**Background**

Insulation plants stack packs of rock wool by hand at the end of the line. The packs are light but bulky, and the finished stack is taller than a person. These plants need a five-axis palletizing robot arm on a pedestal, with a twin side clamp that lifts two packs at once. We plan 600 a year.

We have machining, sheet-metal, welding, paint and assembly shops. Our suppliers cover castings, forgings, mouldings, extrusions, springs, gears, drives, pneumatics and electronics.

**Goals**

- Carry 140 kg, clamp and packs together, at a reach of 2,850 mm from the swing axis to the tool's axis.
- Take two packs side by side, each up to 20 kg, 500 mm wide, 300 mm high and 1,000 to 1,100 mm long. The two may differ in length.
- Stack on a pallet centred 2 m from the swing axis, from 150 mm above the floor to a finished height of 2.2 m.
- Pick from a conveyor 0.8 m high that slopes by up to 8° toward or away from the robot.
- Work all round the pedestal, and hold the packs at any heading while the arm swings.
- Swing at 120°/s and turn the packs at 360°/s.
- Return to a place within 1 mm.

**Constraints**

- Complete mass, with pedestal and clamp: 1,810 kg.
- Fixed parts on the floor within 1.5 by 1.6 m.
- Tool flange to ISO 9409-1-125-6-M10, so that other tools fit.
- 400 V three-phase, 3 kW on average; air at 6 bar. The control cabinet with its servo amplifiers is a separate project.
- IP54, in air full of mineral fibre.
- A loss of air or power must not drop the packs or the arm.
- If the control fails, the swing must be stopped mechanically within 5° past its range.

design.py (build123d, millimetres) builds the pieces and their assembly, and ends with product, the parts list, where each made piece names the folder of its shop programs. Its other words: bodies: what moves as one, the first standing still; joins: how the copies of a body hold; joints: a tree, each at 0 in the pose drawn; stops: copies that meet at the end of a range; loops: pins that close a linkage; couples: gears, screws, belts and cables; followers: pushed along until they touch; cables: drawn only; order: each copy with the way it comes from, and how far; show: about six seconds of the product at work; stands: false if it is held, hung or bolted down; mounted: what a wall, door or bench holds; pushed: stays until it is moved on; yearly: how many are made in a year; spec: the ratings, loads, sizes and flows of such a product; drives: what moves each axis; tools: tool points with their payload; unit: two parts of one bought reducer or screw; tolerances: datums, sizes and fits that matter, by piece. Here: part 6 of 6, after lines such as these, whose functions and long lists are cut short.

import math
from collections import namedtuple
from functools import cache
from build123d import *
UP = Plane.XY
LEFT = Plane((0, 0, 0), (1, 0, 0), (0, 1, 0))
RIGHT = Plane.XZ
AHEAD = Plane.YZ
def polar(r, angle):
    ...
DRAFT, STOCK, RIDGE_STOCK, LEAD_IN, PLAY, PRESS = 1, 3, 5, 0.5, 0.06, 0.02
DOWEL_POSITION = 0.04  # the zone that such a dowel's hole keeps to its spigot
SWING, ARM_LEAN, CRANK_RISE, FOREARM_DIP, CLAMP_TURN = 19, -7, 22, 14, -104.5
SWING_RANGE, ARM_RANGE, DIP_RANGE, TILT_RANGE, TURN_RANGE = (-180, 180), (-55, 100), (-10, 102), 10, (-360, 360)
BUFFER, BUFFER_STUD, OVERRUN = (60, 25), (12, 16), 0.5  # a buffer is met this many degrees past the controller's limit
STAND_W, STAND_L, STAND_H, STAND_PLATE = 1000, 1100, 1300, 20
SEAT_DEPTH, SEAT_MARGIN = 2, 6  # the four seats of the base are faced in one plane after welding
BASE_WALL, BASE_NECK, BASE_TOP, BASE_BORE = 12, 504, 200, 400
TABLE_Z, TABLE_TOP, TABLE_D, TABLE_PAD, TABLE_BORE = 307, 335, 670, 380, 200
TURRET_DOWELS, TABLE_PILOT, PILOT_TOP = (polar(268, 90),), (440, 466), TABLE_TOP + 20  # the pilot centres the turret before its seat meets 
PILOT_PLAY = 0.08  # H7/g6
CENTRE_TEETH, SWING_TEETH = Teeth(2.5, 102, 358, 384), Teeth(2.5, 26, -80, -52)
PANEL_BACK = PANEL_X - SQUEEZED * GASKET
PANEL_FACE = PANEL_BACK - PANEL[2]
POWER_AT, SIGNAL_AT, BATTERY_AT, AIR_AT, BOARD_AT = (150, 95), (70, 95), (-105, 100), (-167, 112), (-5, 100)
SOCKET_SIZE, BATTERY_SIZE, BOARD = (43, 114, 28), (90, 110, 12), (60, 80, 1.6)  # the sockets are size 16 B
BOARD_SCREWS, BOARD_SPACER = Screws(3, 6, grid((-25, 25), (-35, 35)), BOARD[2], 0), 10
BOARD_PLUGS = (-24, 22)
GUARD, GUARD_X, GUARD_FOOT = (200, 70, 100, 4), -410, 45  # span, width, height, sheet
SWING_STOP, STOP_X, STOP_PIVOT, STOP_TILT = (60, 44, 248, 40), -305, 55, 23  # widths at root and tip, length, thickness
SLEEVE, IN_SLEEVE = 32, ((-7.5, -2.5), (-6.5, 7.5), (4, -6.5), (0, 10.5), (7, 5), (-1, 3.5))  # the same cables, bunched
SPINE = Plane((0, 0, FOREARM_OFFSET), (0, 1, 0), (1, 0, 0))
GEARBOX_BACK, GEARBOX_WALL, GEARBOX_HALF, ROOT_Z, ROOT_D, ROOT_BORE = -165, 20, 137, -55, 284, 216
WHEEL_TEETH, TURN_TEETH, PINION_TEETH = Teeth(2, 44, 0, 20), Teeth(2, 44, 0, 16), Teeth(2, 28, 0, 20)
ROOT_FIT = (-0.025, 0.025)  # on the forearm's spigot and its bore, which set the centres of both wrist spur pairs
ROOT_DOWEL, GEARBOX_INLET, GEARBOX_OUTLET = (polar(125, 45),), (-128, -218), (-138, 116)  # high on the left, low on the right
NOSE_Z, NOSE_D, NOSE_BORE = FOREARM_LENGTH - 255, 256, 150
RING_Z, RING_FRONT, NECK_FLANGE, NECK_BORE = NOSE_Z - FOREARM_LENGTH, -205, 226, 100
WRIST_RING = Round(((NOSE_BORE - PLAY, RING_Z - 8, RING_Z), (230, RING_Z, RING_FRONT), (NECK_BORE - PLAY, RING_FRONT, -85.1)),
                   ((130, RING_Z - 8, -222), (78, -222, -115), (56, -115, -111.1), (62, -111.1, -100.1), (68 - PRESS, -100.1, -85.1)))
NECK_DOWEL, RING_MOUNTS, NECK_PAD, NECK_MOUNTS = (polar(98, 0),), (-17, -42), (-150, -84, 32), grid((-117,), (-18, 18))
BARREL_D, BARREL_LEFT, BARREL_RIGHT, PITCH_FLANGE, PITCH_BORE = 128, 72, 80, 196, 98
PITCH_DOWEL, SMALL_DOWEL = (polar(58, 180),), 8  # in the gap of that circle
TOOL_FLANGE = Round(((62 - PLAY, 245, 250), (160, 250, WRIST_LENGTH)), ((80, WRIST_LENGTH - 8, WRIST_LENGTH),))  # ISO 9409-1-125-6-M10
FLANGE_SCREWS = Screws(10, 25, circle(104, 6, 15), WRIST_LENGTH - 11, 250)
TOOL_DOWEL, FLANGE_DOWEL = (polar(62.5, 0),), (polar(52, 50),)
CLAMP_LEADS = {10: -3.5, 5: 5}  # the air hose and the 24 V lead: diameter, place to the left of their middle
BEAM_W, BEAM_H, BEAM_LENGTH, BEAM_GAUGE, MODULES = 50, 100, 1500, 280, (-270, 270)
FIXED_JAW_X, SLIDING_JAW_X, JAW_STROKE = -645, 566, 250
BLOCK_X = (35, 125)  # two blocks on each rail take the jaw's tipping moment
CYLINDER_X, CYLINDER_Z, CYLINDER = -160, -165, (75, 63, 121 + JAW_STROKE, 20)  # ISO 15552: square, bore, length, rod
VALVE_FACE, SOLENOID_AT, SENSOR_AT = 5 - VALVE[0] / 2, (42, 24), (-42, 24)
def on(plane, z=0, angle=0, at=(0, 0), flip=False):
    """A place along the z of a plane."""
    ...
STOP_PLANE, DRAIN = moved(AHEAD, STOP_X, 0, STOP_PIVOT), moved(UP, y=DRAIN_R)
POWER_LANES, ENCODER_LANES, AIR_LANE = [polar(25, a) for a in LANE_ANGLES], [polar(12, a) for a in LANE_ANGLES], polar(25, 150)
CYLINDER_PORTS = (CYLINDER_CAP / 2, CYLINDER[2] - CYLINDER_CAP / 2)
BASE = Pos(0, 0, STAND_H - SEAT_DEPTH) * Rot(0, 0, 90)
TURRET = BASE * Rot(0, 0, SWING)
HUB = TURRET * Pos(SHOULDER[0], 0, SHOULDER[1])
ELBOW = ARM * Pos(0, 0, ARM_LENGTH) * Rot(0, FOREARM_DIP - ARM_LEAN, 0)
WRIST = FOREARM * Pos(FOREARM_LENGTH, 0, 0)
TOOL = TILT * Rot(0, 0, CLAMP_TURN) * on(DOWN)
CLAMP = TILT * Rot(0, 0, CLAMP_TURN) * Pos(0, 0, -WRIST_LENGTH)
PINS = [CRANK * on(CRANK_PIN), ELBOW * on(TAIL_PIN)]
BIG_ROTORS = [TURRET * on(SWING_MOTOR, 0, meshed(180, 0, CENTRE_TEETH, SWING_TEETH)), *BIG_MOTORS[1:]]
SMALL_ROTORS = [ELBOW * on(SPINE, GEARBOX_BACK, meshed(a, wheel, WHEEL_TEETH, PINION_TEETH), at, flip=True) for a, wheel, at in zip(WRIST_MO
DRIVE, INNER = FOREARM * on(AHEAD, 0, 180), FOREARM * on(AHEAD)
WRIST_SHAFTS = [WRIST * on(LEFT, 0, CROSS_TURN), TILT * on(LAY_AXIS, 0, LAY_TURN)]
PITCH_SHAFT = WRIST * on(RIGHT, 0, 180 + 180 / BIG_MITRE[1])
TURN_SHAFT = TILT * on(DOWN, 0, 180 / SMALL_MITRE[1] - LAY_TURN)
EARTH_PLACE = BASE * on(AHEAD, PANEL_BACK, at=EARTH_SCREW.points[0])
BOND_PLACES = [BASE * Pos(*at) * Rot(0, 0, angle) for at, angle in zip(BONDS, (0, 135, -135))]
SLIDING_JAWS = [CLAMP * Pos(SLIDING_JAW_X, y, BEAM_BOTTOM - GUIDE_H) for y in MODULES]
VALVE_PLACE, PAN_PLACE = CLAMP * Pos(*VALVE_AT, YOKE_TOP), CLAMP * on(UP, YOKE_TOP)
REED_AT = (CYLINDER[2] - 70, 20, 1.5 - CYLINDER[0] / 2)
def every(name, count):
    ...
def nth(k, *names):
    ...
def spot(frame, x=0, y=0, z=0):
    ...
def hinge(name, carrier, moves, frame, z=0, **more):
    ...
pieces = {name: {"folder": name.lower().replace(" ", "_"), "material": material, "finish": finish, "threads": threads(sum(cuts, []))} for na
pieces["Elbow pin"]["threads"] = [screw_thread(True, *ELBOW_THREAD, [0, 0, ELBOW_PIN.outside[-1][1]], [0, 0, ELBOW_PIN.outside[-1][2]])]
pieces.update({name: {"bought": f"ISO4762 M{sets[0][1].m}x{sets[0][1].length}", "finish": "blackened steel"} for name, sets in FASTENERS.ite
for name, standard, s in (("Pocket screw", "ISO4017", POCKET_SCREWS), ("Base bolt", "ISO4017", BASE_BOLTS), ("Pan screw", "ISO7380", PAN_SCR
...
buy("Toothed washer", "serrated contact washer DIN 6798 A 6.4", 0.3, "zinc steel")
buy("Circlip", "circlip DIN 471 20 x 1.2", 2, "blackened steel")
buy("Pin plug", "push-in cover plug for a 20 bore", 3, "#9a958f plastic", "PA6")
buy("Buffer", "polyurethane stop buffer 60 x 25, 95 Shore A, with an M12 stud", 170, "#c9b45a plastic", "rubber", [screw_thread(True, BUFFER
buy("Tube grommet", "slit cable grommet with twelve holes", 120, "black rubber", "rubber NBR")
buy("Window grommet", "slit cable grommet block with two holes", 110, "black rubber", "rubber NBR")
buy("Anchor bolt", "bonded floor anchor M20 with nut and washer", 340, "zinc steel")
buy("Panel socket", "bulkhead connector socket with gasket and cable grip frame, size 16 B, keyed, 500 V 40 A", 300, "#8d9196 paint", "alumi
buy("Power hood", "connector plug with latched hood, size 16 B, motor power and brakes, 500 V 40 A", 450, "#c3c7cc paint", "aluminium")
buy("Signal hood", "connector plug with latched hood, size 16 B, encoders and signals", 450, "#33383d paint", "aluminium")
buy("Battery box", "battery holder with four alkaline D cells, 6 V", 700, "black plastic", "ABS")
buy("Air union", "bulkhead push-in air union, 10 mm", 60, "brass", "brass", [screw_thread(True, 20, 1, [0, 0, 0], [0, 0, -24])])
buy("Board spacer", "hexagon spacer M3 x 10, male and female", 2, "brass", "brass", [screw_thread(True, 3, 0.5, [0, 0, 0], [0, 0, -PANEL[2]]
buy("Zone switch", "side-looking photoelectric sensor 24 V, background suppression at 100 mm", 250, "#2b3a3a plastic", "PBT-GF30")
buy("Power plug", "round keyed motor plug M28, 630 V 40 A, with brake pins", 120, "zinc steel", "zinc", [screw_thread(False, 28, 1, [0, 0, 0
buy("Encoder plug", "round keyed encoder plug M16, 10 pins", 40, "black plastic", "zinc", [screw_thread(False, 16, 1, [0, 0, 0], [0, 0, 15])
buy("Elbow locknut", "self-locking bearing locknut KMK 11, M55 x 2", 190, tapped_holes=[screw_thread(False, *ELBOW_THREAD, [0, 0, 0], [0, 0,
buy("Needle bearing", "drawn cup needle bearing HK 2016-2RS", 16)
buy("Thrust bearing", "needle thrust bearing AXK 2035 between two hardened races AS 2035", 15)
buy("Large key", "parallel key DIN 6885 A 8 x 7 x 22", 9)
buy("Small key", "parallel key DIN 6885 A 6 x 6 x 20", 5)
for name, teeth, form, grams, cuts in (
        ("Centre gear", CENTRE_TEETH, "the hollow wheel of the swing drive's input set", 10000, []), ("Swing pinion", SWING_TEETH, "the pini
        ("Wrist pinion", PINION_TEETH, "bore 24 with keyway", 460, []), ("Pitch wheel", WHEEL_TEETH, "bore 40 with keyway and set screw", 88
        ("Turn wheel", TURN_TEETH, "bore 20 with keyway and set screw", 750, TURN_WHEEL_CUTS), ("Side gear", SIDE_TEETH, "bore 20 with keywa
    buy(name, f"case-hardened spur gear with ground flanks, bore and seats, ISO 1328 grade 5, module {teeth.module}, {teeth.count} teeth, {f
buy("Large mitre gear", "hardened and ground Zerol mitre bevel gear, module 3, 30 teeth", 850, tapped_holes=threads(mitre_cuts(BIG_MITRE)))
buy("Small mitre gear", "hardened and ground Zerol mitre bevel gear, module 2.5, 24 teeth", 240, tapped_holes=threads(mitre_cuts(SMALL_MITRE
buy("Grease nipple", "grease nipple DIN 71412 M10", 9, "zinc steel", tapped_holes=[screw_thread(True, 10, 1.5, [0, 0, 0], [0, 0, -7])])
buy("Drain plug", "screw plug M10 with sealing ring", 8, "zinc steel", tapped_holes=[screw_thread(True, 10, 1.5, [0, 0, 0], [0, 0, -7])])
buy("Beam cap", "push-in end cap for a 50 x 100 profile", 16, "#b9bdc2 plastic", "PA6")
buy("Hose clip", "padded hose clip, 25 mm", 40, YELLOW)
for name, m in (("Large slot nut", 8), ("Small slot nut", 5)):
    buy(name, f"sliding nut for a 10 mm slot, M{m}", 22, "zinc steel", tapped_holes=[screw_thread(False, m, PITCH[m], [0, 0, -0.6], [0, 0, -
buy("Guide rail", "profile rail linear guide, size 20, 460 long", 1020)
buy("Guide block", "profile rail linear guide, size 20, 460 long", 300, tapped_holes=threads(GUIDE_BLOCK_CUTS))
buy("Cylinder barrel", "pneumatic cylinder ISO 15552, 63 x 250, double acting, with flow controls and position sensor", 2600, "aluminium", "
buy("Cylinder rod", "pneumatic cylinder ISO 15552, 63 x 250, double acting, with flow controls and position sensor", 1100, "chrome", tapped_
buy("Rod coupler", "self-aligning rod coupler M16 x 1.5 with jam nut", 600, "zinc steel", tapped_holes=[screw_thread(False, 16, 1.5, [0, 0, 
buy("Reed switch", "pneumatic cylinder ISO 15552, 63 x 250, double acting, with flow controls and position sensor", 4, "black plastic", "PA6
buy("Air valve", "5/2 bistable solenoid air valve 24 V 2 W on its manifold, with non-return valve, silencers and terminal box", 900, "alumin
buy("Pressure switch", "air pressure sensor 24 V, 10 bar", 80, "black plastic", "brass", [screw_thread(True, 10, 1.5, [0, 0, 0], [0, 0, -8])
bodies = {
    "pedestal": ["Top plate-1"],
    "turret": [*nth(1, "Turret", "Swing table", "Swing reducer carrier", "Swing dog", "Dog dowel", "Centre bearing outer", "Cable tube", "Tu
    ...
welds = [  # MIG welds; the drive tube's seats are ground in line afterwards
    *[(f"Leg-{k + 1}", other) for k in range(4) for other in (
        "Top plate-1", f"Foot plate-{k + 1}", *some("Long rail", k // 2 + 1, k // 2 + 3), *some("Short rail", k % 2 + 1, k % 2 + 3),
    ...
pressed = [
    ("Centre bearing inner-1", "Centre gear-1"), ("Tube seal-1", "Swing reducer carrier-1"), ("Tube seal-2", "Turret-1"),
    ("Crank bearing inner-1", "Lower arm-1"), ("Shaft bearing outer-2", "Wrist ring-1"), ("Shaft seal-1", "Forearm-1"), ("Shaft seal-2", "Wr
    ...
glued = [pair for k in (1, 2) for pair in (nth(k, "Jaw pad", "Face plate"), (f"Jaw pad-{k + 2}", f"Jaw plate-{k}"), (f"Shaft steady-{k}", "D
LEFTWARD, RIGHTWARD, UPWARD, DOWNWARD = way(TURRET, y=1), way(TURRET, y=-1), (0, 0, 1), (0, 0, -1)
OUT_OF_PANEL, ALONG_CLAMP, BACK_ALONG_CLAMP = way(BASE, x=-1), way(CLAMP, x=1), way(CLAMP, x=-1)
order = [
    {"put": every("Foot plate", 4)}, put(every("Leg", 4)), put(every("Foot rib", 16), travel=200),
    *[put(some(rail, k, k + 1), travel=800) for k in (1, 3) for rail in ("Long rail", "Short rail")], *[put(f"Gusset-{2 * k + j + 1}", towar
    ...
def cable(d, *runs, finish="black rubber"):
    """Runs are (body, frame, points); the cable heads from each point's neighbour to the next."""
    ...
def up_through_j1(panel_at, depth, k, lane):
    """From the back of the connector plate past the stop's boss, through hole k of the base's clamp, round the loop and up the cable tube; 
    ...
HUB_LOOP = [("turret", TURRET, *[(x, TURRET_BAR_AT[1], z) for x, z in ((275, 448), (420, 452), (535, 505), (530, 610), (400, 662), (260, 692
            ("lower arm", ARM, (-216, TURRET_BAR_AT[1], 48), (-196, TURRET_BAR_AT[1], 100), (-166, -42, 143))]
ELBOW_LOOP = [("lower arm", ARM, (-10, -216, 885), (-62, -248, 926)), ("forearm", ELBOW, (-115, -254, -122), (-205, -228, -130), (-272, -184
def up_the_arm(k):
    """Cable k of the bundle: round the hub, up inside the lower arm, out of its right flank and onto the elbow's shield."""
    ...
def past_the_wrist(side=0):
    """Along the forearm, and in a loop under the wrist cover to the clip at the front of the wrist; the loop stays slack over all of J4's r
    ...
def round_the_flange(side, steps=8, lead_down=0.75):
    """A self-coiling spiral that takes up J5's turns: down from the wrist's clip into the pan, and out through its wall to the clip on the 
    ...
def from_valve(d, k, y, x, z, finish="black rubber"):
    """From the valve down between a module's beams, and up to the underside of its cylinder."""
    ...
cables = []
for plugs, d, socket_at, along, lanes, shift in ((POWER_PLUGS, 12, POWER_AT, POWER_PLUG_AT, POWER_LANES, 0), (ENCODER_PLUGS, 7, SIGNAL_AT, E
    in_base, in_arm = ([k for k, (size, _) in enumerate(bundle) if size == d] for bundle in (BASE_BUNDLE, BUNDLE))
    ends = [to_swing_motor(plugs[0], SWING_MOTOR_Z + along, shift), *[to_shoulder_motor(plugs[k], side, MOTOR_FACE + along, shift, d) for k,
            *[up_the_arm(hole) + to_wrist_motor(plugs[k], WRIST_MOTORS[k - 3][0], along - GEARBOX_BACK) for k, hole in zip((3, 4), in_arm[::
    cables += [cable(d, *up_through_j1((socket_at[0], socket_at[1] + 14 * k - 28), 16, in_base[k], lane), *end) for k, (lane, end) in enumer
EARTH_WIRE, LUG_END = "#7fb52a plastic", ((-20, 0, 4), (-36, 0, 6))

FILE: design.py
cables += [
    cable(10, *up_through_j1(AIR_AT, 24, 0, AIR_LANE), *up_the_arm(4), *past_the_wrist(CLAMP_LEADS[10]), *round_the_flange(CLAMP_LEADS[10]),
          ("clamp", VALVE_PLACE, (-106, 38, 22), (-92, 12, 24), (-62, 0, 24), (VALVE_FACE, 0, 24))),
    cable(5, *up_through_j1((SIGNAL_AT[0] + 10, SIGNAL_AT[1] + 21), 16, 1, (0, 0)), *up_the_arm(5), *past_the_wrist(CLAMP_LEADS[5]), *round_the_flange(CLAMP_LEADS[5]),
          ("clamp", VALVE_PLACE, (-94, 48, 22), (VALVE_FACE - 50, *SOLENOID_AT), (VALVE_FACE - 38, *SOLENOID_AT))),
    cable(SLEEVE, *HUB_LOOP), cable(SLEEVE, *ELBOW_LOOP), cable(24, *past_the_wrist()),  # the three sleeves
    cable(4, ("pedestal", EARTH_PLACE, (-20, 0, 4), (-38, 0, 10), (-35, 0, 45), (60, -4, 60), (112, 4, 40), (118, 6, 12)), finish=EARTH_WIRE),  # protective earth
    cable(4, ("pedestal", BOND_PLACES[0], *LUG_END), ("pedestal", BASE, (-200, 118, 24), (-280, 168, 22), (-370, 170, 34), (-430, POWER_AT[0] + 10, 56), (PANEL_FACE + 16, POWER_AT[0] + 10, 58)), finish=EARTH_WIRE),
    cable(4, ("pedestal", BOND_PLACES[1], *LUG_END), ("pedestal", BASE, (302, -285, 42), (300, -335, 22)), ("pedestal", BOND_PLACES[2], *LUG_END[::-1]), finish=EARTH_WIRE),
    *[from_valve(8, 2 * k + j, y, CYLINDER_X + x, CYLINDER_Z - CYLINDER[0] / 2 - 16) for k, y in enumerate(MODULES) for j, x in enumerate(CYLINDER_PORTS)],
    *[from_valve(3, 4 + k, y + REED_AT[1], CYLINDER_X + REED_AT[0], CYLINDER_Z + REED_AT[2] - 7) for k, y in enumerate(MODULES)],
    cable(4, ("clamp", VALVE_PLACE, (VALVE_FACE - 38, *SENSOR_AT), (VALVE_FACE - 62, -34, 30), (VALVE_FACE - 76, 0, 40), (VALVE_FACE - 62, 34, 30), (VALVE_FACE - 38, *SOLENOID_AT))),
    cable(4, ("pedestal", BASE, (PANEL_FACE + 72, *BATTERY_AT), (-396, -100, 100), (-388, -70, 98), (-420, -22, 84), (PANEL_BACK + BOARD_SPACER + BOARD[2], BOARD_AT[0], BOARD_AT[1] + BOARD_PLUGS[0]))),
    cable(4, ("pedestal", BASE, (PANEL_BACK + BOARD_SPACER + BOARD[2], BOARD_AT[0], BOARD_AT[1] + BOARD_PLUGS[1]), (-435, -2, 122), (-415, 28, 118), (-435, 58, 112), (PANEL_FACE + 16, 60, 112))),
    cable(5, ("pedestal", BASE, (PANEL_FACE + 16, 60, 128), (-440, 56, 130), (GUARD_X - 4, 47, 155), (GUARD_X, 45, 180), (GUARD_X, 45, BASE_TOP))),
    # The leads from the cabinet and the air main hang down the back of the pedestal.
    *[cable(d, ("pedestal", BASE, (PANEL_FACE - out, y, z), (PANEL_FACE - out - 30, y - 4, z - 4), (-690, (y + lane) / 2, -20), (-640, lane + 20, -220), (-480, lane + 60, -450), (-330, lane + 70, -640),
                (-280, lane + 70, -1050), (-200, lane + 20, 60 - STAND_H), *[(x, y, d / 2 + SEAT_DEPTH - STAND_H) for x, y in ((-60, lane - 260), (lane, -700))]), finish=finish)
      for d, out, y, z, lane, finish in ((28, 110, POWER_AT[0], POWER_AT[1] - 12, 90, "black rubber"), (22, 110, SIGNAL_AT[0], SIGNAL_AT[1] - 12, 62, "black rubber"), (10, 22, *AIR_AT, 42, "#c9a23c plastic"))],
]

SWING_GEARS, WRIST_GEARS = CENTRE_TEETH.count / SWING_TEETH.count, WHEEL_TEETH.count / PINION_TEETH.count

def dowelled_seat(plane, face, register, register_z, holes, *levels):
    """A piece seats on a face and a register; its dowel holes, one at each level, are placed from these."""
    at = lambda x, y, z: tuple(plane.from_local_coords((x, y, z)))
    (x, y), = holes
    return {"datums": [at(*polar(register / 2 + 3, 45), face), at(*polar(register / 2, 45), register_z)],
            "features": [{"at": at(x, y, z), "size": "H7", "position": DOWEL_POSITION} for z in levels]}


tolerances = {
    "Swing table": dowelled_seat(UP, TABLE_TOP, TABLE_PILOT[1] - PILOT_PLAY, TABLE_TOP + 10, TURRET_DOWELS, TABLE_TOP - 6),
    "Turret": dowelled_seat(UP, TABLE_TOP, TABLE_PILOT[1], TABLE_TOP + 10, TURRET_DOWELS, TABLE_TOP + 6),
    "Elbow housing": dowelled_seat(SPINE, ROOT_Z, ROOT_BORE, ROOT_Z - 5, ROOT_DOWEL, ROOT_Z - 6),
    "Forearm": dowelled_seat(AHEAD, NOSE_Z, NOSE_BORE, NOSE_Z - 5, NECK_DOWEL, NOSE_Z - 6),
    "Wrist ring": dowelled_seat(UP, RING_Z, WRIST_RING.outside[0][0], RING_Z - 4, NECK_DOWEL, RING_Z + 6, RING_FRONT - 6),
    "Wrist housing": dowelled_seat(RIGHT, BARREL_RIGHT, PITCH_BORE, BARREL_RIGHT - 4, PITCH_DOWEL, BARREL_RIGHT - 6),
    "Tool flange": dowelled_seat(UP, FLANGE_SCREWS.face, TOOL_FLANGE.outside[0][0], FLANGE_SCREWS.face - 2, FLANGE_DOWEL, FLANGE_SCREWS.face + 6),
}
for name, plane, d in (("Elbow housing", SPINE, ROOT_BORE), ("Forearm", AHEAD, ROOT_BORE - PLAY)):
    tolerances[name]["features"].append({"at": tuple(plane.from_local_coords((*polar(d / 2, 45), ROOT_Z - 5))), "size": ROOT_FIT})

product = {
    "name": "Five-axis palletizing robot, 140 kg, on a pedestal, with a twin side clamp",
    "yearly": 600,
    "pieces": pieces,
    "bodies": bodies,
    "tolerances": tolerances,
    "joins": [*[[*pair, "weld"] for pair in welds], *[[*pair, "press"] for pair in pressed], *[[*pair, "glue"] for pair in glued],
              ["Circlip-1", "Inner shaft-1", "snap"],
              ["Power hood-1", "Panel socket-1", "snap"], ["Signal hood-1", "Panel socket-2", "snap"]],  # two levers latch each hood over its pins
    "joints": [
        hinge("J1", "pedestal", "turret", BASE, 240, range=[a - SWING for a in SWING_RANGE]),
        hinge("swing stop", "pedestal", "swing stop", BASE * on(STOP_PLANE), range=[0, 2 * STOP_TILT], holds_by="load"),
        # The ranges are the controller's. It also keeps the elbow within its own, so J2 and J3 reach their ends only together.
        hinge("J2", "turret", "lower arm", HUB * on(LEFT), -230, range=[a - ARM_LEAN for a in ARM_RANGE]),
        hinge("J3", "turret", "crank", HUB * on(LEFT), 230, range=[a - FOREARM_DIP for a in DIP_RANGE], after={"J2": 58}),
        hinge("elbow", "lower arm", "forearm", ELBOW * on(LEFT)),
        hinge("link pivot", "crank", "rear link", PINS[0]),
        hinge("J4", "forearm", "wrist", WRIST * on(LEFT), range=[FOREARM_DIP - DIP_RANGE[1] - TILT_RANGE, FOREARM_DIP - DIP_RANGE[0] + TILT_RANGE]),
        hinge("J5", "wrist", "clamp", TOOL, 210, range=list(TURN_RANGE)),
        hinge("centre gear", "turret", "centre gear", TURRET, 300),
        *[hinge(f"J{k} rotor", "turret" if k < 4 else "forearm", f"J{k} rotor", rotor, 100) for k, rotor in enumerate(BIG_ROTORS + SMALL_ROTORS, 1)],
        hinge("drive tube", "forearm", "drive tube", DRIVE, 700),
        hinge("inner shaft", "forearm", "inner shaft", INNER, 700),
        hinge("pitch input", "forearm", "pitch input", PITCH_SHAFT, 110),
        hinge("cross shaft", "wrist", "cross shaft", WRIST_SHAFTS[0], 78),
        hinge("lay shaft", "wrist", "lay shaft", WRIST_SHAFTS[1], 78),
        hinge("turn input", "wrist", "turn input", TURN_SHAFT, 210),
        *[{"name": f"jaw {k}", "type": "slide", "on": "clamp", "moves": f"jaw {k}", "at": spot(jaw, sum(BLOCK_X) / 2), "axis": ALONG_CLAMP, "range": [-JAW_STROKE, 0]} for k, jaw in enumerate(SLIDING_JAWS, 1)],
    ],
    "loops": [{"between": ["rear link", "forearm"], "at": spot(PINS[1]), "axis": LEFTWARD}],
    "stops": [*[{"joint": f"jaw {k}", "at": end, "between": nth(k, "Cylinder rod", "Cylinder barrel")} for k in (1, 2) for end in (-JAW_STROKE, 0)],
              *[{"joint": "swing stop", "at": end, "between": ["Swing stop-1", "Base-1"]} for end in (0, 2 * STOP_TILT)],
              {"joint": "J2", "at": ARM_RANGE[0] - OVERRUN - ARM_LEAN, "between": ["Lower arm-1", "Buffer-1"]},
              {"joint": "J2", "at": ARM_RANGE[1] + OVERRUN - ARM_LEAN, "between": ["Lower arm-1", "Buffer-2"]},
              {"joint": "J3", "at": DIP_RANGE[0] - OVERRUN - FOREARM_DIP, "between": ["Crank-1", "Buffer-3"]}],
    "followers": [{"joint": "swing stop", "between": ["Swing stop-1", "Swing dog-1"], "pushed": True}],
    "couples": [
        {"follows": "centre gear", "drive": "J1", "ratio": SWING_RATIO, "between": ["Swing reducer input-1", "Swing reducer carrier-1"], "unit": True},
        {"follows": "J1 rotor", "drive": "centre gear", "ratio": -SWING_GEARS, "between": ["Swing pinion-1", "Centre gear-1"]},
        {"follows": "J2 rotor", "drive": "J2", "ratio": ARM_RATIO, "between": ["Arm reducer input-1", "Arm reducer case-1"], "unit": True},
        {"follows": "J3 rotor", "drive": "J3", "ratio": -CRANK_RATIO, "between": ["Crank reducer input-1", "Crank reducer case-1"], "unit": True},
        {"follows": "pitch input", "drive": "J4", "ratio": -PITCH_RATIO, "between": ["Pitch reducer input-1", "Pitch reducer case-1"], "unit": True},
        {"follows": "drive tube", "drive": "pitch input", "ratio": 1, "between": ["Large mitre gear-1", "Large mitre gear-2"]},
        {"follows": "J4 rotor", "drive": "drive tube", "ratio": WRIST_GEARS, "between": ["Wrist pinion-1", "Pitch wheel-1"]},
        {"follows": "turn input", "drive": "J5", "ratio": TURN_RATIO, "between": ["Turn reducer input-1", "Turn reducer carrier-1"], "unit": True},
        {"follows": "lay shaft", "drive": "turn input", "ratio": -1, "between": ["Small mitre gear-3", "Small mitre gear-4"]},
        {"follows": "cross shaft", "drive": "lay shaft", "ratio": -1, "between": ["Side gear-1", "Side gear-2"]},
        {"follows": "inner shaft", "drive": "cross shaft", "ratio": 1, "between": ["Small mitre gear-1", "Small mitre gear-2"]},
        {"follows": "J5 rotor", "drive": "inner shaft", "ratio": WRIST_GEARS, "between": ["Wrist pinion-2", "Turn wheel-1"]},
    ],
    "drives": [
        {"joint": "J1", "by": nth(1, "Main motor stator", "Main motor rotor"), "rated": 3250, "peak": 9750, "speed": 140, "brake": True},
        {"joint": "J2", "by": nth(2, "Main motor stator", "Main motor rotor"), "rated": 3950, "peak": 11850, "speed": 115, "brake": True},
        {"joint": "J3", "by": nth(3, "Main motor stator", "Main motor rotor"), "rated": 3390, "peak": 10150, "speed": 135, "brake": True},
        {"joint": "J4", "by": nth(1, "Wrist motor stator", "Wrist motor rotor"), "rated": 800, "peak": 2000, "speed": 135, "brake": True},
        {"joint": "J5", "by": nth(2, "Wrist motor stator", "Wrist motor rotor"), "rated": 360, "peak": 900, "speed": 420, "brake": True, "with": "J4"},
        *[{"joint": f"jaw {k}", "by": nth(k, "Cylinder barrel", "Cylinder rod"), "rated": 1650, "peak": 1680, "speed": 500} for k in (1, 2)],  # at 6 bar
    ],
    "tools": [{"on": "Tool flange-1", "at": spot(CLAMP), "payload_kg": 140}],  # the 140 kg are the clamp and two packs together, not a load on top of the clamp
    "cables": cables,
    "order": order,
    "show": [
        {"move": {"J2": 42, "J3": 36, "J4": -36}, "seconds": 1.2},
        {"move": {"jaw 1": -180, "jaw 2": -180}, "seconds": 0.5},
        {"move": {"J2": 10, "J3": 6, "J4": -6}, "seconds": 0.9},
        {"move": {"J1": -110, "J5": 90}, "seconds": 1.4},
        {"move": {"J2": 62, "J3": 40, "J4": -40}, "seconds": 1.1},
        {"move": {"jaw 1": 0, "jaw 2": 0}, "seconds": 0.5},
        {"move": {"J2": 0, "J3": 0, "J4": 0}, "seconds": 1.0},
        {"move": {"J1": 0, "J5": 0}, "seconds": 1.3},
    ],
    "stands": False,
    "mounted": every("Foot plate", 4) + every("Anchor bolt", 16),
    "spec": {"grams": 1_810_000, "volts": 400, "watts": 3000, "ip": 54, "mates": [["Tool flange-1", "PCD 125"]]},
}
